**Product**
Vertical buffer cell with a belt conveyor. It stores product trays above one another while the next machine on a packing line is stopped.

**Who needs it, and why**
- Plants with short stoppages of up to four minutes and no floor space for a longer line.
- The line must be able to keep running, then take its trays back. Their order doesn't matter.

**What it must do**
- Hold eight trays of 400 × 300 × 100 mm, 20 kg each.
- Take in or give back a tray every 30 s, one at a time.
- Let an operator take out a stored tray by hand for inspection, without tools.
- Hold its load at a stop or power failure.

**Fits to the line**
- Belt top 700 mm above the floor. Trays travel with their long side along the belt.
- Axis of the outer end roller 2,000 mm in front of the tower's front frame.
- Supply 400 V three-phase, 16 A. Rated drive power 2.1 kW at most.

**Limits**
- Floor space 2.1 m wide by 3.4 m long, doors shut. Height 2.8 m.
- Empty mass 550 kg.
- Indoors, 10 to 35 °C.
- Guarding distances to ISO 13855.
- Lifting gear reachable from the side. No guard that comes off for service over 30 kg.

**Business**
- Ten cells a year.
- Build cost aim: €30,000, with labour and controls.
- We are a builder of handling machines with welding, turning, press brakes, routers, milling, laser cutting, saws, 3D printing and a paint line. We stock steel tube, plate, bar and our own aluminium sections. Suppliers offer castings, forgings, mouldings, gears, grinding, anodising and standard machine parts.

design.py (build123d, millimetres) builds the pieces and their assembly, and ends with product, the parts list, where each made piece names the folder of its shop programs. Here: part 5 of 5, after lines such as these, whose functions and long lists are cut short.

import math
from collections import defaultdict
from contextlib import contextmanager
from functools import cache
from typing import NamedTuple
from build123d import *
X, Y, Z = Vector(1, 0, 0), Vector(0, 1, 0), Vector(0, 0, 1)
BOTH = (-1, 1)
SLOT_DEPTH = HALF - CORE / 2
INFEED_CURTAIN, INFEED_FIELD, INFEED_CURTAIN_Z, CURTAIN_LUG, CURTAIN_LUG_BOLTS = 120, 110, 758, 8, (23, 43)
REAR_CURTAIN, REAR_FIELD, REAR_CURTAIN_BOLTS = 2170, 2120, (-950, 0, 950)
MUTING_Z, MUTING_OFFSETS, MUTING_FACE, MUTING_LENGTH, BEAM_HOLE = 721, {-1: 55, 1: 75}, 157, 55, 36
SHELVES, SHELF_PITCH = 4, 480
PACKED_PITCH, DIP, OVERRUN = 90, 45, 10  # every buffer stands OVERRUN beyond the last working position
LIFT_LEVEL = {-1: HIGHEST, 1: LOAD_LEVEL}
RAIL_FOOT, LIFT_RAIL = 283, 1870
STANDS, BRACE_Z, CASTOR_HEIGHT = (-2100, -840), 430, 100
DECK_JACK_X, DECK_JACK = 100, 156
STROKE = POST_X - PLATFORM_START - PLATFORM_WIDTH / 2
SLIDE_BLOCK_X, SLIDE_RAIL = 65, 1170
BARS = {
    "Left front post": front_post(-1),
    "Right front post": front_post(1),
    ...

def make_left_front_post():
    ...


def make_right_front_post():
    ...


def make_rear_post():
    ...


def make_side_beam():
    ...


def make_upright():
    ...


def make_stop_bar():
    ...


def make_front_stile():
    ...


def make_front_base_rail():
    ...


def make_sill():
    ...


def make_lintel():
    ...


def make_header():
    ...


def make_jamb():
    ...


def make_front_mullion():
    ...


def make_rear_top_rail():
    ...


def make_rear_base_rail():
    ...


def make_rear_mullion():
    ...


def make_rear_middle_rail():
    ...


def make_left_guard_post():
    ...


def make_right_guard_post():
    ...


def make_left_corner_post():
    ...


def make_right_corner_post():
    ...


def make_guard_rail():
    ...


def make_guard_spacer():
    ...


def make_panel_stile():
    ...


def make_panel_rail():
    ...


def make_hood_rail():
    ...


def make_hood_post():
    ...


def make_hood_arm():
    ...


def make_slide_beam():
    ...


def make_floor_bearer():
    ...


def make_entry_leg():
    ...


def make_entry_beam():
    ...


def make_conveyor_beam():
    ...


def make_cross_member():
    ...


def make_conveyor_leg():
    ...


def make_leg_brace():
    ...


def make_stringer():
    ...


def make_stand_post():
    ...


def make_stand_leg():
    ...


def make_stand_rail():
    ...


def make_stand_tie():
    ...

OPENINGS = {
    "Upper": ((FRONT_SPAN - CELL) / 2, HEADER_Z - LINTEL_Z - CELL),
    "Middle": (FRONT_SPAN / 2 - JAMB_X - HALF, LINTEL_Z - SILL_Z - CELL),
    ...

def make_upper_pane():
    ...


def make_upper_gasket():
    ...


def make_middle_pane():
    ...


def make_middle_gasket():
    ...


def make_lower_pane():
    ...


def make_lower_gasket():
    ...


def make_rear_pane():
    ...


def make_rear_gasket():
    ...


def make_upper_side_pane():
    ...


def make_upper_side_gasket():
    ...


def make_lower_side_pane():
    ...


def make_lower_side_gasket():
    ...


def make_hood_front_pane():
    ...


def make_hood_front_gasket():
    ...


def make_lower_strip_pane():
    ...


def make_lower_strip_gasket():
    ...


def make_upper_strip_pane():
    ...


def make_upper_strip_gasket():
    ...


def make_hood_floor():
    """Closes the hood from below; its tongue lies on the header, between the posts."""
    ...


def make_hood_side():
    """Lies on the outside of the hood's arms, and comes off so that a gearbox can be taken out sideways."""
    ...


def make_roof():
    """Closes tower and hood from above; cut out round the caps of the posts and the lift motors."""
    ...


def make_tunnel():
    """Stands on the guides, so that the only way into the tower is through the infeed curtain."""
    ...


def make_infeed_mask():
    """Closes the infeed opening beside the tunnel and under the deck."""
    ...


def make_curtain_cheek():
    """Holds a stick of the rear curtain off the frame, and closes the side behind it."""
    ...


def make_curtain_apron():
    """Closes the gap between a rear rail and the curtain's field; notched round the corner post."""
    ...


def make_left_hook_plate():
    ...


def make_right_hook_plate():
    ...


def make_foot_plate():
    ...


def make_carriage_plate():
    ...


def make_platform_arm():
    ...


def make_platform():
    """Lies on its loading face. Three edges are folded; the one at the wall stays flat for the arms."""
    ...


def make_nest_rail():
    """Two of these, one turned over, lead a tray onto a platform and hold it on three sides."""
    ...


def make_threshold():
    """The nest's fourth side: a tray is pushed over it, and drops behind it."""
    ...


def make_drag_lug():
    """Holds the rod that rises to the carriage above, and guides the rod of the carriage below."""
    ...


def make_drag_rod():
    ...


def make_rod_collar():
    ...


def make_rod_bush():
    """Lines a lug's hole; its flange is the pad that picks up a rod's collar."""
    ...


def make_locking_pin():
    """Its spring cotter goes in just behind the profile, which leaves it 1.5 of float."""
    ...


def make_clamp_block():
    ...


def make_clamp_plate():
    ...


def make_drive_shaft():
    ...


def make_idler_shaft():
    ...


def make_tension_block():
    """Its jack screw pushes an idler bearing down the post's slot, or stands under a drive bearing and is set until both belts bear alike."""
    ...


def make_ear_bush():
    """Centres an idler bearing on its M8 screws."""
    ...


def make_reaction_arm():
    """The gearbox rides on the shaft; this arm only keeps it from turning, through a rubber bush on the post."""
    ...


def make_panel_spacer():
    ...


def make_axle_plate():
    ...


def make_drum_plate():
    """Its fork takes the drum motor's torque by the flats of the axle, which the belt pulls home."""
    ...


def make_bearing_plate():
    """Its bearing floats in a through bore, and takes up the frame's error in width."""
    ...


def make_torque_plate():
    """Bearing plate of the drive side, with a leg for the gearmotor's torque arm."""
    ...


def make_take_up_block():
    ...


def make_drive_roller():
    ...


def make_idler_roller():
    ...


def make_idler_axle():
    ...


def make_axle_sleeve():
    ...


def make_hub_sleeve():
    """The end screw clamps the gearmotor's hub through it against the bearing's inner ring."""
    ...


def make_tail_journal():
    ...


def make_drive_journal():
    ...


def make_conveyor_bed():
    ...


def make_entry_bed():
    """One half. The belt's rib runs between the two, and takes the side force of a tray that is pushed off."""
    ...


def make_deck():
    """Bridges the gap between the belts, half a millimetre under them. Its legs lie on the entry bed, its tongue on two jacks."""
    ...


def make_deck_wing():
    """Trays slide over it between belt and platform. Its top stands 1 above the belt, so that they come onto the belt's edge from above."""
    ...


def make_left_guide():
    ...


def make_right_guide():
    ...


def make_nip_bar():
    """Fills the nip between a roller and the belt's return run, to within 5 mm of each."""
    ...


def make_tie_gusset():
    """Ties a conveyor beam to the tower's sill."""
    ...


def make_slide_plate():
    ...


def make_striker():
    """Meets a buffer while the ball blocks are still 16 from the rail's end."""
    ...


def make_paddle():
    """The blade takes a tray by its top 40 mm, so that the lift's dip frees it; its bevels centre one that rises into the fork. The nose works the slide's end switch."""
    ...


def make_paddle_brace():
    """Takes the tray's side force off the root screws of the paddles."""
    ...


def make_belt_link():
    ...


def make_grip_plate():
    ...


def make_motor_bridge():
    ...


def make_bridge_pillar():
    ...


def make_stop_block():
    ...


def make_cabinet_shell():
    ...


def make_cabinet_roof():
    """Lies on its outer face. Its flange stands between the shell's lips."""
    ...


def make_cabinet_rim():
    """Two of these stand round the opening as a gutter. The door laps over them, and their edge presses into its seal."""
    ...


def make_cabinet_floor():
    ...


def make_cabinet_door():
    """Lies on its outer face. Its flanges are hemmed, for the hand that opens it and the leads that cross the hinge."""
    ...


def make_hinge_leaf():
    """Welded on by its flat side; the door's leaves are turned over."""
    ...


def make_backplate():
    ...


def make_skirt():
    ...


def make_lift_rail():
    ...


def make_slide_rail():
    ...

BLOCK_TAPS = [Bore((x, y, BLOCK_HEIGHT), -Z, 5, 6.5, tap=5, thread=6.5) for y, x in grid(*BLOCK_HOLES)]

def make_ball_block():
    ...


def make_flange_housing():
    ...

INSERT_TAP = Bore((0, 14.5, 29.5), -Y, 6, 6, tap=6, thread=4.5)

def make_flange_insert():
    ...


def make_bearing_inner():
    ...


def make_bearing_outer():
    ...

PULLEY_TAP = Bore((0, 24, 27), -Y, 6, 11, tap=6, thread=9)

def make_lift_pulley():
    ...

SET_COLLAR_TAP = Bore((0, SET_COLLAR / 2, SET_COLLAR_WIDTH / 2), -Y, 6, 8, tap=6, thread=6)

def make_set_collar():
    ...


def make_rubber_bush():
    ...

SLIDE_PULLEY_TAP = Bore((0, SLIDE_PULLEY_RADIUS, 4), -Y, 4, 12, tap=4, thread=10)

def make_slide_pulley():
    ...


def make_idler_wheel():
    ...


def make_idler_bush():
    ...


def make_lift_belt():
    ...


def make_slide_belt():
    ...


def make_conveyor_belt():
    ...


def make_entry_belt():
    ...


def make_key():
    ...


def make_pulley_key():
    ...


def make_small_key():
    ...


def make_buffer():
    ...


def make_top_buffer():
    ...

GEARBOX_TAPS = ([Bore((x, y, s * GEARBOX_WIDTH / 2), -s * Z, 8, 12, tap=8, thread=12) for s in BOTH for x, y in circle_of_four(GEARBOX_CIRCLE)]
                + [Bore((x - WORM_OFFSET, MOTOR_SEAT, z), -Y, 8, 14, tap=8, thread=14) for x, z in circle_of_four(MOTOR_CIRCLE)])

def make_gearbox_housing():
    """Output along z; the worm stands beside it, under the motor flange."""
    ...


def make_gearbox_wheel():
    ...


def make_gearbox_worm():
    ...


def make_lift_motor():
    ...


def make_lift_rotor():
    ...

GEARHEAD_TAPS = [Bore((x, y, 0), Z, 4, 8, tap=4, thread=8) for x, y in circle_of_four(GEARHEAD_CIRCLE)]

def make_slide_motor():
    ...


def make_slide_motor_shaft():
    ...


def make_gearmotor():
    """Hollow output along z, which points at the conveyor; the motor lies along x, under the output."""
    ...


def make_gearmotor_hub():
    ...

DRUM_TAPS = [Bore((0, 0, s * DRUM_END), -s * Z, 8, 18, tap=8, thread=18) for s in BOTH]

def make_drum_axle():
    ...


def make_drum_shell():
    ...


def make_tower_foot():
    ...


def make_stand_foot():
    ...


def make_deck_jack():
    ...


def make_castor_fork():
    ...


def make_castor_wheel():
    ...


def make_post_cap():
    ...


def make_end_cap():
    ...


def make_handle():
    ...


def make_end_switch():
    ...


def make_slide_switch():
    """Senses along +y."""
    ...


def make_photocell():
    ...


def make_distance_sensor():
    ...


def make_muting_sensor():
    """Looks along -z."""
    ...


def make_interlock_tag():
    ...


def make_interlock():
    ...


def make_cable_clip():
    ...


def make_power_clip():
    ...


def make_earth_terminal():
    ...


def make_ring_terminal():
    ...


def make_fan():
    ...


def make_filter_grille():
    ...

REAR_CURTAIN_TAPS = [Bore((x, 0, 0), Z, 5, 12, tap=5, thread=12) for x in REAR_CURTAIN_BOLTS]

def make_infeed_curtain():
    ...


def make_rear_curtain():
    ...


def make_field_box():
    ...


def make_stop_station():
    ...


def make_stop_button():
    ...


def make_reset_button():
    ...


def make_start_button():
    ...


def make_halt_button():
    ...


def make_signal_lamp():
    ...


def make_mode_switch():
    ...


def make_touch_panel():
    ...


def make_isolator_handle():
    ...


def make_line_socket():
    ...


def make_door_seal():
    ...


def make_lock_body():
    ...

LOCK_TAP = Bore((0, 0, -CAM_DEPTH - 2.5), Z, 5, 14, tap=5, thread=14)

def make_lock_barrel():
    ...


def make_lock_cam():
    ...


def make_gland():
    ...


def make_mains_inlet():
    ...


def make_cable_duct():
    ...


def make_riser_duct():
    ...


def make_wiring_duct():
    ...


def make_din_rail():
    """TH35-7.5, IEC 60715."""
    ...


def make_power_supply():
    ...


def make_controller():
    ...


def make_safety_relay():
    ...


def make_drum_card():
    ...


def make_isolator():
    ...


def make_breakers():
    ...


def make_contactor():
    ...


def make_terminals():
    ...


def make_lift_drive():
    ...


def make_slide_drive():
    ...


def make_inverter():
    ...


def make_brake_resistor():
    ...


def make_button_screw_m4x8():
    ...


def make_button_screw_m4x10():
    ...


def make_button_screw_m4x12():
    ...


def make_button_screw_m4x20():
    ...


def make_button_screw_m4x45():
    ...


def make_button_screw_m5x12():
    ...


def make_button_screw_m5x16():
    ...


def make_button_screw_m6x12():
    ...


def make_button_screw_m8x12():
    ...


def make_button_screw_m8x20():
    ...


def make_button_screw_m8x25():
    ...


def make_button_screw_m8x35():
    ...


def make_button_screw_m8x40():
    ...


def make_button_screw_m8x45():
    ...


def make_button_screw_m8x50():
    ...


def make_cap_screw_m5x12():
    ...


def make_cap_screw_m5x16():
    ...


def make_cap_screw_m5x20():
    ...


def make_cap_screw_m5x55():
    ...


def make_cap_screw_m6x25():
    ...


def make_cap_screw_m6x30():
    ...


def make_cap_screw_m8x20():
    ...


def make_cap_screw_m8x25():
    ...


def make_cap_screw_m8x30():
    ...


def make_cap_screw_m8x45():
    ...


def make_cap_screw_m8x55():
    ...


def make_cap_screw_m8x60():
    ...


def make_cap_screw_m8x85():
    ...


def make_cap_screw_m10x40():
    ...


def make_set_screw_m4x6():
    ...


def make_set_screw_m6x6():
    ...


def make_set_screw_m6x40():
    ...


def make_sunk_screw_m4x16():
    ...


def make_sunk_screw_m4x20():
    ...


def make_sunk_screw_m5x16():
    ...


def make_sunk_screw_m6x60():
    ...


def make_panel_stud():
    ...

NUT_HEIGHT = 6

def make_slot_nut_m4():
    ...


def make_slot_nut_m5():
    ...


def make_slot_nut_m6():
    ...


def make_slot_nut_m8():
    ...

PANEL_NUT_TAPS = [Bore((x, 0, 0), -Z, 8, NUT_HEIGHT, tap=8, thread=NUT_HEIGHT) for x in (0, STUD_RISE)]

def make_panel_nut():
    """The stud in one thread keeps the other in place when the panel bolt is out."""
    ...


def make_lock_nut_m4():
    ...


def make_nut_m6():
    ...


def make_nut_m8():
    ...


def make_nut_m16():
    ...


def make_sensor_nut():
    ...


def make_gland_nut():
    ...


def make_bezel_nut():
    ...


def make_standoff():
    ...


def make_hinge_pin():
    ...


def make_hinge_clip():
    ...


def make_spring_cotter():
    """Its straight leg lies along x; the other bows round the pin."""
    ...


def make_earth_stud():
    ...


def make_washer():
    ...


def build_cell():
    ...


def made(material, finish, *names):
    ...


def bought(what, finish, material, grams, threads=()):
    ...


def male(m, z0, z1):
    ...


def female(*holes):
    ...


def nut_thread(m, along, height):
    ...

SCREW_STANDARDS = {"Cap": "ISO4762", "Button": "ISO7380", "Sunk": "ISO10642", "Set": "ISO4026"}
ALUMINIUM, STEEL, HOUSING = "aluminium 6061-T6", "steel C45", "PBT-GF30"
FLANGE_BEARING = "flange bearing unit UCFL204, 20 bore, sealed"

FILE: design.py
GEARBOX = "worm gearbox size 050, 25:1, 51 Nm at 3000 rpm, 120 Nm short-time, hollow output bored 20, 110 servo flange"
LIFT_MOTOR = "AC servo motor 230 V 750 W 3000 rpm 2.39 Nm, 24 V spring brake 4 Nm, multi-turn absolute encoder"
SLIDE_MOTOR = "AC servo gearmotor 230 V 100 W 3000 rpm, planetary 10:1 for 700 N radial, absolute encoder"
GEARMOTOR = "three-phase gear motor 400 V 180 W, 20:1, 14 hollow output"
DRUM_MOTOR = "drum motor 60 x 302 with K6 groove, 24 V 50 W, planetary gearing, 80 rpm, axle 20 with flats 14"
IDLER_PULLEY = "idler pulley 16 AT5 20 teeth, on ball bearings with axle bush"
CASTOR, LOCK = "swivel castor 75 with brake, M8 stem", "quarter-turn cabinet lock M22 with friction spring"

PIECES = {
    **made("aluminium 6063-T6", "aluminium", *BARS),
    **made("PC", "clear", *[f"{name} pane" for name in OPENINGS], "Hood floor", "Hood side", "Roof", "Infeed mask"),
    **made("PET", "clear", "Tunnel"),
    **made(ALUMINIUM, "aluminium", "Foot plate", "Carriage plate", "Platform arm", "Drag lug", "Clamp block", "Clamp plate", "Tension block", "Reaction arm",
           "Ear bush", "Panel spacer", "Axle plate", "Bearing plate", "Torque plate", "Take up block", "Drive roller", "Idler roller", "Axle sleeve",
           "Slide plate", "Paddle", "Belt link", "Grip plate", "Motor bridge", "Bridge pillar", "Stop block", "Paddle brace", "Nip bar", "Tie gusset", "Hub sleeve",
           "Striker", "Left hook plate", "Right hook plate", "Drum plate"),
    **made(ALUMINIUM, "#8a8578 anodised aluminium", "Threshold"),
    **made("acetal (POM)", "#9a9588 plastic", "Nest rail", "Rod bush"),
    **made("aluminium 5052-H32", "#5f5b50 anodised aluminium", "Platform", "Deck", "Deck wing", "Conveyor bed", "Entry bed"),
    **made(STEEL, "steel", "Drive shaft", "Idler shaft", "Drag rod", "Rod collar", "Idler axle", "Tail journal", "Drive journal"),
    **made("alloy steel 42CrMo4", "steel", "Locking pin"),  # from bar sold quenched and tempered
    **made("HDPE", "#6f7d3c plastic", "Left guide", "Right guide"),
    **made("mild steel S235", "#b4b6bf paint", "Hinge leaf"),
    **made("steel DC01", "#b4b6bf paint", "Cabinet shell", "Cabinet roof", "Cabinet floor", "Cabinet rim", "Cabinet door", "Skirt"),
    **made("aluminium 5052-H32", "aluminium", "Backplate", "Curtain cheek", "Curtain apron"),
    **{f"{name} gasket": bought(f"slot gasket 10 / 5, EPDM, {2 * sum(size) + 8 * SLOT_DEPTH:.0f} from the roll", "dark grey rubber", "rubber EPDM", round(0.1 * sum(size)))
       for name, size in OPENINGS.items()},
    "Lift rail": bought(f"profile rail HGR20 x {LIFT_RAIL}", "steel", "bearing steel 100Cr6", 4130),
    "Slide rail": bought(f"profile rail HGR20 x {SLIDE_RAIL:.0f}", "steel", "bearing steel 100Cr6", 2590),
    "Ball block": bought("linear ball bearing block HGH20CA with wipers and side nipple", "steel", "bearing steel 100Cr6", 300, female(*BLOCK_TAPS)),
    "Flange housing": bought(FLANGE_BEARING, "dark grey paint", "cast iron", 360),
    "Flange insert": bought(FLANGE_BEARING, "steel", "bearing steel 100Cr6", 100, female(INSERT_TAP)),
    "Bearing inner": {"bought": "BEARING 6002"},
    "Bearing outer": {"bought": "BEARING 6002"},
    "Lift pulley": bought("timing pulley 32 AT10 20 teeth, 30 H7 bore, keyway on a tooth's centre line", "aluminium", ALUMINIUM, 280, female(PULLEY_TAP)),
    "Slide pulley": bought("timing pulley 16 AT5 20 teeth, 10 H7 bore with keyway", "aluminium", ALUMINIUM, 40, female(SLIDE_PULLEY_TAP)),
    "Idler bush": bought(IDLER_PULLEY, "steel", STEEL, 50),
    "Idler wheel": bought(IDLER_PULLEY, "aluminium", ALUMINIUM, 40),
    "Lift belt": bought("toothed belt 32 AT10 x 4310, polyurethane with steel cords", "#3f7040 rubber", "TPU", 790),
    "Slide belt": bought("toothed belt 16 AT5 x 2580, polyurethane with steel cords", "#3f7040 rubber", "TPU", 140),
    "Conveyor belt": bought("conveyor belt 300 x 4100, 3 thick, polyurethane, finger-spliced in place", "#3f7fd0 rubber", "TPU", 4100),
    "Entry belt": bought("conveyor belt 300 x 1440, 3 thick, K6 guide rib, low-grip fabric face with friction under 0.4, finger-spliced in place", "#3f7fd0 rubber", "TPU", 1470),
    "Key": bought("parallel key DIN 6885 A 6 x 6 x 36", "steel", STEEL, 10),
    "Pulley key": bought("parallel key DIN 6885 A 8 x 7 x 36", "steel", STEEL, 15),
    "Set collar": bought("set collar DIN 705 A 20", "zinc steel", "free-cutting steel 11SMnPb30", 52, female(SET_COLLAR_TAP)),
    "Rubber bush": bought("bonded torque arm bush 8 x 22 x 12 / 16, steel sleeves", "zinc steel", "mild steel S235", 22),
    "Small key": bought("parallel key DIN 6885 A 5 x 5 x 36", "steel", STEEL, 7),
    "Buffer": bought("polyurethane buffer 15 x 10 with M6 stud", "black rubber", "TPU", 5, male(6, 0, -10)),
    "Top buffer": bought("polyurethane buffer 40 x 10 with M6 stud", "black rubber", "TPU", 20, male(6, 0, -10)),
    "Gearbox housing": bought(GEARBOX, "dark grey paint", "aluminium A380", 2200, female(*GEARBOX_TAPS)),
    "Gearbox wheel": bought(GEARBOX, "steel", "phosphor bronze", 1000),
    "Gearbox worm": bought(GEARBOX, "steel", "case-hardening steel 16MnCr5", 300),
    "Lift motor": bought(LIFT_MOTOR, "#dddcd2 paint", "aluminium A380", 2900),
    "Lift rotor": bought(LIFT_MOTOR, "steel", STEEL, 1500),
    "Slide motor": bought(SLIDE_MOTOR, "black paint", "aluminium A380", 800, female(*GEARHEAD_TAPS)),
    "Slide motor shaft": bought(SLIDE_MOTOR, "steel", STEEL, 60),
    "Gearmotor": bought(GEARMOTOR, "#b9bcc4 paint", "aluminium A380", 4300),
    "Gearmotor hub": bought(GEARMOTOR, "steel", STEEL, 300),
    "Drum axle": bought(DRUM_MOTOR, "steel", STEEL, 1500, female(*DRUM_TAPS)),
    "Drum shell": bought(DRUM_MOTOR, "stainless steel", "stainless steel 304", 900),
    "Tower foot": bought("levelling foot M16, pad 80", "blackened steel", "mild steel S235", 420, male(16, 20, 100)),
    "Stand foot": bought("levelling foot M8, pad 40", "blackened steel", "mild steel S235", 60, male(8, 10, 50)),
    "Deck jack": bought("levelling foot M8 x 150, pad 40", "blackened steel", "mild steel S235", 100, male(8, 10, DECK_JACK)),
    "Castor fork": bought(CASTOR, "zinc steel", "steel DC01", 220, male(8, CASTOR_HEIGHT, CASTOR_HEIGHT + 18)),
    "Castor wheel": bought(CASTOR, "dark grey plastic", "PA6", 110),
    "Post cap": bought("profile end cap 90 x 90", "light grey plastic", "PA6", 28),
    "End cap": bought("profile end cap 45 x 45", "light grey plastic", "PA6", 7),
    "Handle": bought("bridge handle, holes 120 apart", "dark grey plastic", "PA6-GF30", 80),
    "End switch": bought("inductive proximity sensor 24 V, 8 mm on any metal, M8 socket", "black plastic", HOUSING, 35),
    "Slide switch": bought("inductive proximity sensor 24 V, side sensing, 8 mm on any metal, M8 socket", "black plastic", HOUSING, 50),
    "Photocell": bought("diffuse photoelectric sensor 24 V, 600 range, M8 socket", "black plastic", HOUSING, 45),
    "Distance sensor": bought("optical distance sensor 24 V, 1000 range, M8 socket", "black plastic", HOUSING, 40),
    "Interlock": bought("coded safety sensor 24 V, two channels", "dark grey plastic", HOUSING, 80),
    "Interlock tag": bought("coded tag for guard interlock, passive", "dark grey plastic", HOUSING, 50),
    "Muting sensor": bought("photoelectric sensor M12 x 1, 24 V, background suppression, 100 range, M8 socket", "nickel", "brass C360", 25, male(12, 0, MUTING_LENGTH)),
    "Sensor nut": {"bought": "ISO4035 M12x1"},
    "Infeed curtain": bought(f"safety light curtain stick 24 V, type 4, 14 mm resolution, {INFEED_FIELD} field, with muting indicator", "#a89f52 paint", "aluminium 6063-T6", 80),
    "Rear curtain": bought(f"safety light curtain stick 24 V, type 4, 14 mm resolution, {REAR_FIELD} field", "aluminium", "aluminium 6063-T6", 1150, female(*REAR_CURTAIN_TAPS)),
    "Field box": bought("sensor distribution box 24 V, fifteen M12 ports and trunk socket", "dark grey plastic", HOUSING, 350),
    "Stop station": bought("emergency stop station 24 V, two NC contacts", "#c0281e plastic", "PC", 150),
    "Stop button": bought("emergency stop button 22 mm, 24 V, two NC contacts", "#c0281e plastic", "PC", 50, male(22, 0, -16)),
    "Reset button": bought("push button 22 mm, 24 V, one NO contact", "#2255aa plastic", "PC", 30, male(22, 0, -16)),
    "Start button": bought("flush push button 22 mm, 24 V, one NO contact", "#2f8f46 plastic", "PC", 30, male(22, 0, -16)),
    "Halt button": bought("raised push button 22 mm, 24 V, one NC contact", "black plastic", "PC", 30, male(22, 0, -16)),
    "Mode switch": bought("key selector 22 mm, 24 V, automatic and jog", "black plastic", "PC", 70, male(22, 0, -16)),
    "Signal lamp": bought("LED indicator 22 mm, 24 V 0.5 W, three colours", "#e0c020 plastic", "PC", 25, male(22, 0, -16)),
    "Touch panel": bought("touch panel 5.7 inch, 24 V 7 W, for a 22 mm hole", "dark grey plastic", "PC-ABS V0", 450, male(22, 0, -16)),
    "Isolator handle": bought("door coupling handle for main switch, 22 mm, takes three padlocks", "#c0281e plastic", "PA6-GF30 V0", 90, male(22, 0, -16)),
    "Line socket": bought("panel socket M23, 12 poles, 24 V, M20 x 1.5", "nickel", "brass C360", 50, male(20, 0, -12)),
    "Door seal": bought("self-adhesive closed-cell EPDM foam strip 12 x 7, 2700 from the roll", "black rubber", "foam", 35),
    "Lock body": bought(LOCK, "chrome", "zinc", 45, male(22, 0, -18)),
    "Lock barrel": bought(LOCK, "chrome", "zinc", 30, female(LOCK_TAP)),
    "Lock cam": bought("cam 35 for quarter-turn lock", "zinc steel", "steel DC01", 17),
    "Gland": bought("cable gland M20 x 1.5", "light grey plastic", "PA6", 12, male(20, 0, -10)),
    "Gland nut": bought("lock nut M20 x 1.5", "light grey plastic", "PA6", 2, nut_thread(20, Z, 5)),
    "Bezel nut": bought("lock nut M22 x 1.5", "zinc steel", "zinc", 8, nut_thread(22, Z, 5)),
    "Mains inlet": bought("appliance inlet IEC 60309, 400 V 16 A 3P+N+E", "#c0281e plastic", "PA6", 230),
    "Fan": bought("fan 24 V 3 W, 120 x 25", "black plastic", HOUSING, 150),
    "Filter grille": bought("filter grille 125 with mat", "light grey plastic", "ABS V0", 60),
    "Ring terminal": bought("ring terminal M6, 6 mm2", "copper", "copper", 3),
    "Earth terminal": bought("earth terminal for slot 10, serrated, 10 mm2", "brass", "brass C360", 35),
    "Cable clip": bought("cable clamp for four leads of 4 mm", "black plastic", "PA6", 4),
    "Power clip": bought("cable clamp for two cables of 6 to 7 mm", "black plastic", "PA6", 4),
    "Spring cotter": {**bought("spring cotter clip DIN 11024, wire 3, for a 12 pin", "zinc steel", "spring steel", 8), "flexible": True},
    "Panel stud": bought("pan head screw with large head DIN 921 M8 x 12", "zinc steel", "bolt steel 23MnB4", 16, male(8, 0, -12)),
    "Panel nut": bought("slot nut 50 long with two M8 threads, for slot 10", "zinc steel", "mild steel S235", 41, female(*PANEL_NUT_TAPS)),
    "Lock nut M4": {"bought": "ISO10511 M4"},
    "Cable duct": bought("cable duct 40 x 40 x 800", "light grey plastic", "PVC", 310),
    "Riser duct": bought("cable duct 40 x 40 x 550", "light grey plastic", "PVC", 210),
    "Wiring duct": bought("slotted wiring duct 30 x 60 x 460", "grey plastic", "PVC", 140),
    "Din rail": bought("mounting rail TH35-7.5 x 460", "zinc steel", "steel DC01", 170),
    "Power supply": bought("power supply 230 V to 24 V 10 A", "aluminium", ALUMINIUM, 700),
    "Controller": bought("programmable controller 24 V, 24 inputs, 16 outputs, drive bus", "dark grey plastic", "PC-ABS V0", 650),
    "Safety relay": bought("configurable safety relay 24 V, 24 inputs, four-sensor muting, instant and delayed outputs", "#e0c020 plastic", "PC-ABS V0", 300),
    "Drum card": bought("drum motor driver 24 V 5 A, 10 A peak, safe torque off", "grey plastic", "PC-ABS V0", 120),
    "Isolator": bought("main switch 400 V 25 A, four poles, with shaft for a door coupling", "#c0281e plastic", "PA6-GF30 V0", 320),
    "Breakers": bought("circuit breakers 400 V, eight poles on a busbar, C10 and C4", "light grey plastic", "PA6-GF30 V0", 900),
    "Contactor": bought("safety contactor 400 V 18 A, 24 V coil", "grey plastic", "PA6-GF30 V0", 450),
    "Terminals": bought("terminal block row 400 V 24 A, 50 ways with earth terminals and 2 A fuse terminals for 24 V", "grey plastic", "PA6 V0", 600),
    "Lift drive": bought("servo drive 230 V 750 W, 14 A peak, safe torque off, safe stop and speed monitoring, brake output", "dark grey plastic", "PC-ABS V0", 1500),
    "Slide drive": bought("servo drive 230 V 100 W, 3 A peak, safe torque off, safe stop", "dark grey plastic", "PC-ABS V0", 800),
    "Inverter": bought("frequency inverter 400 V 370 W, safe torque off", "dark grey plastic", "PC-ABS V0", 1000),
    "Brake resistor": bought("braking resistor 50 ohm 200 W with thermal cut-out", "aluminium", "aluminium 6063-T6", 600),
    "Standoff": {"bought": "STANDOFF M6x20"},
    "Hinge pin": bought("headed pin 6 x 35 with groove for an E-clip", "zinc steel", "free-cutting steel 11SMnPb30", 8),
    "Hinge clip": {"bought": "DIN6799 5"},
    "Earth stud": {"bought": "STUD M6x16"},
    "Washer": bought("heavy washer DIN 6340, 8.4 x 23 x 4", "blackened steel", STEEL, 11),
    **{f"Nut M{m}": {"bought": f"ISO4032 M{m}"} for m in (6, 8, 16)},
    **{f"Slot nut M{m}": bought(f"hammer nut M{m} for slot 10", "zinc steel", "bolt steel 23MnB4", 7, nut_thread(m, -Z, NUT_HEIGHT)) for m in (4, 5, 6, 8)},
}


if __name__ == "__main__":
    cell, platforms = build_cell()
    assembly = Compound(children=[
        *cell.copies("Left front post", make_left_front_post()),  # Left front post
        *cell.copies("Right front post", make_right_front_post()),  # Right front post
        *cell.copies("Rear post", make_rear_post()),  # Rear post
        *cell.copies("Side beam", make_side_beam()),  # Side beam
        *cell.copies("Upright", make_upright()),  # Upright
        *cell.copies("Stop bar", make_stop_bar()),  # Stop bar
        *cell.copies("Front stile", make_front_stile()),  # Front stile
        *cell.copies("Front base rail", make_front_base_rail()),  # Front base rail
        *cell.copies("Sill", make_sill()),  # Sill
        *cell.copies("Lintel", make_lintel()),  # Lintel
        *cell.copies("Header", make_header()),  # Header
        *cell.copies("Jamb", make_jamb()),  # Jamb
        *cell.copies("Front mullion", make_front_mullion()),  # Front mullion
        *cell.copies("Rear top rail", make_rear_top_rail()),  # Rear top rail
        *cell.copies("Rear base rail", make_rear_base_rail()),  # Rear base rail
        *cell.copies("Rear mullion", make_rear_mullion()),  # Rear mullion
        *cell.copies("Rear middle rail", make_rear_middle_rail()),  # Rear middle rail
        *cell.copies("Left guard post", make_left_guard_post()),  # Left guard post
        *cell.copies("Right guard post", make_right_guard_post()),  # Right guard post
        *cell.copies("Left corner post", make_left_corner_post()),  # Left corner post
        *cell.copies("Right corner post", make_right_corner_post()),  # Right corner post
        *cell.copies("Guard rail", make_guard_rail()),  # Guard rail
        *cell.copies("Guard spacer", make_guard_spacer()),  # Guard spacer
        *cell.copies("Panel stile", make_panel_stile()),  # Panel stile
        *cell.copies("Panel rail", make_panel_rail()),  # Panel rail
        *cell.copies("Hood rail", make_hood_rail()),  # Hood rail
        *cell.copies("Hood post", make_hood_post()),  # Hood post
        *cell.copies("Hood arm", make_hood_arm()),  # Hood arm
        *cell.copies("Slide beam", make_slide_beam()),  # Slide beam
        *cell.copies("Floor bearer", make_floor_bearer()),  # Floor bearer
        *cell.copies("Entry leg", make_entry_leg()),  # Entry leg
        *cell.copies("Entry beam", make_entry_beam()),  # Entry beam
        *cell.copies("Conveyor beam", make_conveyor_beam()),  # Conveyor beam
        *cell.copies("Cross member", make_cross_member()),  # Cross member
        *cell.copies("Conveyor leg", make_conveyor_leg()),  # Conveyor leg
        *cell.copies("Leg brace", make_leg_brace()),  # Leg brace
        *cell.copies("Stringer", make_stringer()),  # Stringer
        *cell.copies("Stand post", make_stand_post()),  # Stand post
        *cell.copies("Stand leg", make_stand_leg()),  # Stand leg
        *cell.copies("Stand rail", make_stand_rail()),  # Stand rail
        *cell.copies("Stand tie", make_stand_tie()),  # Stand tie
        *cell.copies("Upper pane", make_upper_pane()),  # Upper pane
        *cell.copies("Middle pane", make_middle_pane()),  # Middle pane
        *cell.copies("Lower pane", make_lower_pane()),  # Lower pane
        *cell.copies("Rear pane", make_rear_pane()),  # Rear pane
        *cell.copies("Upper side pane", make_upper_side_pane()),  # Upper side pane
        *cell.copies("Lower side pane", make_lower_side_pane()),  # Lower side pane
        *cell.copies("Hood front pane", make_hood_front_pane()),  # Hood front pane
        *cell.copies("Hood side", make_hood_side()),  # Hood side
        *cell.copies("Lower strip pane", make_lower_strip_pane()),  # Lower strip pane
        *cell.copies("Upper strip pane", make_upper_strip_pane()),  # Upper strip pane
        *cell.copies("Hood floor", make_hood_floor()),  # Hood floor
        *cell.copies("Roof", make_roof()),  # Roof
        *cell.copies("Infeed mask", make_infeed_mask()),  # Infeed mask
        *cell.copies("Tunnel", make_tunnel()),  # Tunnel
        *cell.copies("Foot plate", make_foot_plate()),  # Foot plate
        *cell.copies("Carriage plate", make_carriage_plate()),  # Carriage plate
        *cell.copies("Platform arm", make_platform_arm()),  # Platform arm
        *cell.copies("Drag lug", make_drag_lug()),  # Drag lug
        *cell.copies("Clamp block", make_clamp_block()),  # Clamp block
        *cell.copies("Clamp plate", make_clamp_plate()),  # Clamp plate
        *cell.copies("Tension block", make_tension_block()),  # Tension block
        *cell.copies("Reaction arm", make_reaction_arm()),  # Reaction arm
        *cell.copies("Ear bush", make_ear_bush()),  # Ear bush
        *cell.copies("Panel spacer", make_panel_spacer()),  # Panel spacer
        *cell.copies("Axle plate", make_axle_plate()),  # Axle plate
        *cell.copies("Drum plate", make_drum_plate()),  # Drum plate
        *cell.copies("Bearing plate", make_bearing_plate()),  # Bearing plate
        *cell.copies("Torque plate", make_torque_plate()),  # Torque plate
        *cell.copies("Take up block", make_take_up_block()),  # Take up block
        *cell.copies("Drive roller", make_drive_roller()),  # Drive roller
        *cell.copies("Idler roller", make_idler_roller()),  # Idler roller
        *cell.copies("Axle sleeve", make_axle_sleeve()),  # Axle sleeve
        *cell.copies("Slide plate", make_slide_plate()),  # Slide plate
        *cell.copies("Paddle", make_paddle()),  # Paddle
        *cell.copies("Belt link", make_belt_link()),  # Belt link
        *cell.copies("Grip plate", make_grip_plate()),  # Grip plate
        *cell.copies("Motor bridge", make_motor_bridge()),  # Motor bridge
        *cell.copies("Bridge pillar", make_bridge_pillar()),  # Bridge pillar
        *cell.copies("Stop block", make_stop_block()),  # Stop block
        *cell.copies("Paddle brace", make_paddle_brace()),  # Paddle brace
        *cell.copies("Nip bar", make_nip_bar()),  # Nip bar
        *cell.copies("Tie gusset", make_tie_gusset()),  # Tie gusset
        *cell.copies("Hub sleeve", make_hub_sleeve()),  # Hub sleeve
        *cell.copies("Striker", make_striker()),  # Striker
        *cell.copies("Left hook plate", make_left_hook_plate()),  # Left hook plate
        *cell.copies("Right hook plate", make_right_hook_plate()),  # Right hook plate
        *cell.copies("Threshold", make_threshold()),  # Threshold
        *cell.copies("Nest rail", make_nest_rail()),  # Nest rail
        *cell.copies("Rod bush", make_rod_bush()),  # Rod bush
        *cell.copies("Platform", make_platform()),  # Platform
        *cell.copies("Deck", make_deck()),  # Deck
        *cell.copies("Deck wing", make_deck_wing()),  # Deck wing
        *cell.copies("Conveyor bed", make_conveyor_bed()),  # Conveyor bed
        *cell.copies("Entry bed", make_entry_bed()),  # Entry bed
        *cell.copies("Drive shaft", make_drive_shaft()),  # Drive shaft
        *cell.copies("Idler shaft", make_idler_shaft()),  # Idler shaft
        *cell.copies("Drag rod", make_drag_rod()),  # Drag rod
        *cell.copies("Rod collar", make_rod_collar()),  # Rod collar
        *cell.copies("Idler axle", make_idler_axle()),  # Idler axle
        *cell.copies("Tail journal", make_tail_journal()),  # Tail journal
        *cell.copies("Drive journal", make_drive_journal()),  # Drive journal
        *cell.copies("Locking pin", make_locking_pin()),  # Locking pin
        *cell.copies("Left guide", make_left_guide()),  # Left guide
        *cell.copies("Right guide", make_right_guide()),  # Right guide
        *cell.copies("Hinge leaf", make_hinge_leaf()),  # Hinge leaf
        *cell.copies("Cabinet shell", make_cabinet_shell()),  # Cabinet shell
        *cell.copies("Cabinet roof", make_cabinet_roof()),  # Cabinet roof
        *cell.copies("Cabinet floor", make_cabinet_floor()),  # Cabinet floor
        *cell.copies("Cabinet rim", make_cabinet_rim()),  # Cabinet rim
        *cell.copies("Cabinet door", make_cabinet_door()),  # Cabinet door
        *cell.copies("Skirt", make_skirt()),  # Skirt
        *cell.copies("Backplate", make_backplate()),  # Backplate
        *cell.copies("Curtain cheek", make_curtain_cheek()),  # Curtain cheek
        *cell.copies("Curtain apron", make_curtain_apron()),  # Curtain apron
        *cell.copies("Upper gasket", make_upper_gasket()),  # Upper gasket
        *cell.copies("Middle gasket", make_middle_gasket()),  # Middle gasket
        *cell.copies("Lower gasket", make_lower_gasket()),  # Lower gasket
        *cell.copies("Rear gasket", make_rear_gasket()),  # Rear gasket
        *cell.copies("Upper side gasket", make_upper_side_gasket()),  # Upper side gasket
        *cell.copies("Lower side gasket", make_lower_side_gasket()),  # Lower side gasket
        *cell.copies("Hood front gasket", make_hood_front_gasket()),  # Hood front gasket
        *cell.copies("Lower strip gasket", make_lower_strip_gasket()),  # Lower strip gasket
        *cell.copies("Upper strip gasket", make_upper_strip_gasket()),  # Upper strip gasket
        *cell.copies("Lift rail", make_lift_rail()),  # Lift rail
        *cell.copies("Slide rail", make_slide_rail()),  # Slide rail
        *cell.copies("Ball block", make_ball_block()),  # Ball block
        *cell.copies("Flange housing", make_flange_housing()),  # Flange housing
        *cell.copies("Flange insert", make_flange_insert()),  # Flange insert
        *cell.copies("Bearing inner", make_bearing_inner()),  # Bearing inner
        *cell.copies("Bearing outer", make_bearing_outer()),  # Bearing outer
        *cell.copies("Lift pulley", make_lift_pulley()),  # Lift pulley
        *cell.copies("Slide pulley", make_slide_pulley()),  # Slide pulley
        *cell.copies("Idler bush", make_idler_bush()),  # Idler bush
        *cell.copies("Idler wheel", make_idler_wheel()),  # Idler wheel
        *cell.copies("Lift belt", make_lift_belt()),  # Lift belt
        *cell.copies("Slide belt", make_slide_belt()),  # Slide belt
        *cell.copies("Conveyor belt", make_conveyor_belt()),  # Conveyor belt
        *cell.copies("Entry belt", make_entry_belt()),  # Entry belt
        *cell.copies("Key", make_key()),  # Key
        *cell.copies("Pulley key", make_pulley_key()),  # Pulley key
        *cell.copies("Set collar", make_set_collar()),  # Set collar
        *cell.copies("Rubber bush", make_rubber_bush()),  # Rubber bush
        *cell.copies("Small key", make_small_key()),  # Small key
        *cell.copies("Buffer", make_buffer()),  # Buffer
        *cell.copies("Top buffer", make_top_buffer()),  # Top buffer
        *cell.copies("Gearbox housing", make_gearbox_housing()),  # Gearbox housing
        *cell.copies("Gearbox wheel", make_gearbox_wheel()),  # Gearbox wheel
        *cell.copies("Gearbox worm", make_gearbox_worm()),  # Gearbox worm
        *cell.copies("Lift motor", make_lift_motor()),  # Lift motor
        *cell.copies("Lift rotor", make_lift_rotor()),  # Lift rotor
        *cell.copies("Slide motor", make_slide_motor()),  # Slide motor
        *cell.copies("Slide motor shaft", make_slide_motor_shaft()),  # Slide motor shaft
        *cell.copies("Gearmotor", make_gearmotor()),  # Gearmotor
        *cell.copies("Gearmotor hub", make_gearmotor_hub()),  # Gearmotor hub
        *cell.copies("Drum axle", make_drum_axle()),  # Drum axle
        *cell.copies("Drum shell", make_drum_shell()),  # Drum shell
        *cell.copies("Tower foot", make_tower_foot()),  # Tower foot
        *cell.copies("Stand foot", make_stand_foot()),  # Stand foot
        *cell.copies("Deck jack", make_deck_jack()),  # Deck jack
        *cell.copies("Castor fork", make_castor_fork()),  # Castor fork
        *cell.copies("Castor wheel", make_castor_wheel()),  # Castor wheel
        *cell.copies("Post cap", make_post_cap()),  # Post cap
        *cell.copies("End cap", make_end_cap()),  # End cap
        *cell.copies("Handle", make_handle()),  # Handle
        *cell.copies("End switch", make_end_switch()),  # End switch
        *cell.copies("Slide switch", make_slide_switch()),  # Slide switch
        *cell.copies("Photocell", make_photocell()),  # Photocell
        *cell.copies("Distance sensor", make_distance_sensor()),  # Distance sensor
        *cell.copies("Interlock", make_interlock()),  # Interlock
        *cell.copies("Interlock tag", make_interlock_tag()),  # Interlock tag
        *cell.copies("Muting sensor", make_muting_sensor()),  # Muting sensor
        *cell.copies("Sensor nut", make_sensor_nut()),  # Sensor nut
        *cell.copies("Infeed curtain", make_infeed_curtain()),  # Infeed curtain
        *cell.copies("Rear curtain", make_rear_curtain()),  # Rear curtain
        *cell.copies("Field box", make_field_box()),  # Field box
        *cell.copies("Stop station", make_stop_station()),  # Stop station
        *cell.copies("Stop button", make_stop_button()),  # Stop button
        *cell.copies("Reset button", make_reset_button()),  # Reset button
        *cell.copies("Start button", make_start_button()),  # Start button
        *cell.copies("Halt button", make_halt_button()),  # Halt button
        *cell.copies("Mode switch", make_mode_switch()),  # Mode switch
        *cell.copies("Signal lamp", make_signal_lamp()),  # Signal lamp
        *cell.copies("Touch panel", make_touch_panel()),  # Touch panel
        *cell.copies("Isolator handle", make_isolator_handle()),  # Isolator handle
        *cell.copies("Line socket", make_line_socket()),  # Line socket
        *cell.copies("Door seal", make_door_seal()),  # Door seal
        *cell.copies("Lock body", make_lock_body()),  # Lock body
        *cell.copies("Lock barrel", make_lock_barrel()),  # Lock barrel
        *cell.copies("Lock cam", make_lock_cam()),  # Lock cam
        *cell.copies("Gland", make_gland()),  # Gland
        *cell.copies("Gland nut", make_gland_nut()),  # Gland nut
        *cell.copies("Bezel nut", make_bezel_nut()),  # Bezel nut
        *cell.copies("Mains inlet", make_mains_inlet()),  # Mains inlet
        *cell.copies("Fan", make_fan()),  # Fan
        *cell.copies("Filter grille", make_filter_grille()),  # Filter grille
        *cell.copies("Ring terminal", make_ring_terminal()),  # Ring terminal
        *cell.copies("Earth terminal", make_earth_terminal()),  # Earth terminal
        *cell.copies("Cable clip", make_cable_clip()),  # Cable clip
        *cell.copies("Power clip", make_power_clip()),  # Power clip
        *cell.copies("Spring cotter", make_spring_cotter()),  # Spring cotter
        *cell.copies("Panel stud", make_panel_stud()),  # Panel stud
        *cell.copies("Panel nut", make_panel_nut()),  # Panel nut
        *cell.copies("Lock nut M4", make_lock_nut_m4()),  # Lock nut M4
        *cell.copies("Cable duct", make_cable_duct()),  # Cable duct
        *cell.copies("Riser duct", make_riser_duct()),  # Riser duct
        *cell.copies("Wiring duct", make_wiring_duct()),  # Wiring duct
        *cell.copies("Din rail", make_din_rail()),  # Din rail
        *cell.copies("Power supply", make_power_supply()),  # Power supply
        *cell.copies("Controller", make_controller()),  # Controller
        *cell.copies("Safety relay", make_safety_relay()),  # Safety relay
        *cell.copies("Drum card", make_drum_card()),  # Drum card
        *cell.copies("Isolator", make_isolator()),  # Isolator
        *cell.copies("Breakers", make_breakers()),  # Breakers
        *cell.copies("Contactor", make_contactor()),  # Contactor
        *cell.copies("Terminals", make_terminals()),  # Terminals
        *cell.copies("Lift drive", make_lift_drive()),  # Lift drive
        *cell.copies("Slide drive", make_slide_drive()),  # Slide drive
        *cell.copies("Inverter", make_inverter()),  # Inverter
        *cell.copies("Brake resistor", make_brake_resistor()),  # Brake resistor
        *cell.copies("Standoff", make_standoff()),  # Standoff

        *cell.copies("Hinge pin", make_hinge_pin()),  # Hinge pin
        *cell.copies("Hinge clip", make_hinge_clip()),  # Hinge clip
        *cell.copies("Earth stud", make_earth_stud()),  # Earth stud
        *cell.copies("Washer", make_washer()),  # Washer
        *cell.copies("Nut M6", make_nut_m6()),  # Nut M6
        *cell.copies("Nut M8", make_nut_m8()),  # Nut M8
        *cell.copies("Nut M16", make_nut_m16()),  # Nut M16
        *cell.copies("Slot nut M4", make_slot_nut_m4()),  # Slot nut M4
        *cell.copies("Slot nut M5", make_slot_nut_m5()),  # Slot nut M5
        *cell.copies("Slot nut M6", make_slot_nut_m6()),  # Slot nut M6
        *cell.copies("Slot nut M8", make_slot_nut_m8()),  # Slot nut M8
        *cell.copies("Button screw M4x8", make_button_screw_m4x8()),  # Button screw M4x8
        *cell.copies("Button screw M4x10", make_button_screw_m4x10()),  # Button screw M4x10
        *cell.copies("Button screw M4x12", make_button_screw_m4x12()),  # Button screw M4x12
        *cell.copies("Button screw M4x20", make_button_screw_m4x20()),  # Button screw M4x20
        *cell.copies("Button screw M4x45", make_button_screw_m4x45()),  # Button screw M4x45
        *cell.copies("Button screw M5x12", make_button_screw_m5x12()),  # Button screw M5x12
        *cell.copies("Button screw M5x16", make_button_screw_m5x16()),  # Button screw M5x16
        *cell.copies("Button screw M6x12", make_button_screw_m6x12()),  # Button screw M6x12
        *cell.copies("Button screw M8x12", make_button_screw_m8x12()),  # Button screw M8x12
        *cell.copies("Button screw M8x20", make_button_screw_m8x20()),  # Button screw M8x20
        *cell.copies("Button screw M8x25", make_button_screw_m8x25()),  # Button screw M8x25
        *cell.copies("Button screw M8x35", make_button_screw_m8x35()),  # Button screw M8x35
        *cell.copies("Button screw M8x40", make_button_screw_m8x40()),  # Button screw M8x40
        *cell.copies("Button screw M8x45", make_button_screw_m8x45()),  # Button screw M8x45
        *cell.copies("Button screw M8x50", make_button_screw_m8x50()),  # Button screw M8x50
        *cell.copies("Cap screw M5x12", make_cap_screw_m5x12()),  # Cap screw M5x12
        *cell.copies("Cap screw M5x16", make_cap_screw_m5x16()),  # Cap screw M5x16
        *cell.copies("Cap screw M5x20", make_cap_screw_m5x20()),  # Cap screw M5x20
        *cell.copies("Cap screw M5x55", make_cap_screw_m5x55()),  # Cap screw M5x55
        *cell.copies("Cap screw M6x25", make_cap_screw_m6x25()),  # Cap screw M6x25
        *cell.copies("Cap screw M6x30", make_cap_screw_m6x30()),  # Cap screw M6x30
        *cell.copies("Cap screw M8x20", make_cap_screw_m8x20()),  # Cap screw M8x20
        *cell.copies("Cap screw M8x25", make_cap_screw_m8x25()),  # Cap screw M8x25
        *cell.copies("Cap screw M8x30", make_cap_screw_m8x30()),  # Cap screw M8x30
        *cell.copies("Cap screw M8x45", make_cap_screw_m8x45()),  # Cap screw M8x45
        *cell.copies("Cap screw M8x55", make_cap_screw_m8x55()),  # Cap screw M8x55
        *cell.copies("Cap screw M8x60", make_cap_screw_m8x60()),  # Cap screw M8x60
        *cell.copies("Cap screw M8x85", make_cap_screw_m8x85()),  # Cap screw M8x85
        *cell.copies("Cap screw M10x40", make_cap_screw_m10x40()),  # Cap screw M10x40
        *cell.copies("Set screw M4x6", make_set_screw_m4x6()),  # Set screw M4x6
        *cell.copies("Set screw M6x6", make_set_screw_m6x6()),  # Set screw M6x6
        *cell.copies("Set screw M6x40", make_set_screw_m6x40()),  # Set screw M6x40
        *cell.copies("Sunk screw M4x16", make_sunk_screw_m4x16()),  # Sunk screw M4x16
        *cell.copies("Sunk screw M4x20", make_sunk_screw_m4x20()),  # Sunk screw M4x20
        *cell.copies("Sunk screw M5x16", make_sunk_screw_m5x16()),  # Sunk screw M5x16
        *cell.copies("Sunk screw M6x60", make_sunk_screw_m6x60()),  # Sunk screw M6x60
    ])

    PAYLOAD = 20  # kg a tray
    product = {
        "name": "Vertical buffer cell with belt conveyor",
        "yearly": 10,
        "pieces": {name: PIECES.get(name) or {"bought": f"{SCREW_STANDARDS[name.split()[0]]} {name.split()[-1]}"} for name in cell.places},
        "bodies": dict(cell.bodies),
        "joins": cell.joins,
        "joints": cell.joints,
        "stops": cell.stops,
        "couples": cell.couples,
        "followers": cell.followers,
        "drives": cell.drives,
        "tools": [{"on": platforms[s][0].name, "at": [s * STROKE, 0, LIFT_LEVEL[s]], "payload_kg": SHELVES * PAYLOAD} for s in BOTH],
        "carries": [{"on": [name], "newtons": 10 * PAYLOAD} for name in [p.name for s in BOTH for p in platforms[s]] + ["Conveyor bed-1", "Entry bed-1", "Entry bed-2"]],
        # 400 V 3P+N+E, 16 A: mains inlet, terminals, isolator with its handle in the door, breakers, two safety contactors in series,
        #   then the three servo drives, the inverter and the drum motor's supply (2.5 mm2).
        # 24 V, 10 A, always on: first power supply, behind a breaker of its own; feeds controller and safety relay, and by fuse terminals brakes, fan, door and field boxes.
        # 24 V, 10 A, switched: second power supply, behind both contactors; feeds the drum card alone.
        # Earth: terminals to backplate, cabinet floor, door and tower frame; each mains motor by its own cable.
        # Left and right lift motors (4 A, 12 A peak) with their brakes (0.5 A): lift drives 1 and 2, a 9 mm cable (4 x 1.5 + 2 x 0.75) each.
        # Lift encoders: the same drives, a 6 mm screened cable each.
        # Slide motor (1 A, 3 A peak) and its encoder: slide drive, two 6 mm cables.
        # Conveyor gearmotor (0.7 A): inverter, 7 mm cable. Drum motor (3.4 A, 6.8 A peak) with its Hall sensors: drum card, 6 mm cable.
        # Two slide switches, distance sensor: controller inputs, by 4 mm leads, the field boxes and their 8 mm trunks.
        # Two interlocks, two light curtains, four muting sensors, four stop stations, four lift end switches: safety relay, the same way.
        # Stop and reset buttons: safety relay; start, halt, mode switch, lamp and touch panel (calls trays, jogs the axes): controller; 4 mm loops to the door.
        # Ready and request signals of the line: controller, by the socket in the cabinet's floor.
        # At a stop the safety relay has the drives brake, and 0.1 s later drops both contactors and the safe torque off of all five; the spring brakes then hold the lifts.
        #   Reset only makes the cell ready; it runs again at start.
        # The infeed curtain is muted while a tray covers a muting sensor on each side, for 4 s at most; lifts and slide are held at a safe standstill meanwhile.
        "cables": cell.cables,
        "order": cell.steps,
        "show": [
            {"move": {"conveyor": 630, "entry belt": 630}, "seconds": 1.5, "steady": True},
            {"move": {"cross slide": STROKE - OVERRUN}, "seconds": 1.6},
            {"move": {"right lift": -DIP}, "seconds": 0.5},
            {"move": {"cross slide": 0}, "seconds": 1.6},
            {"move": {"right lift": 2 * SHELF_PITCH, "left lift": -2 * SHELF_PITCH, "conveyor": 1600}, "seconds": 2.8},
        ],
        "spec": {"grams": 497000, "volts": 400, "watts": 2100},
    }
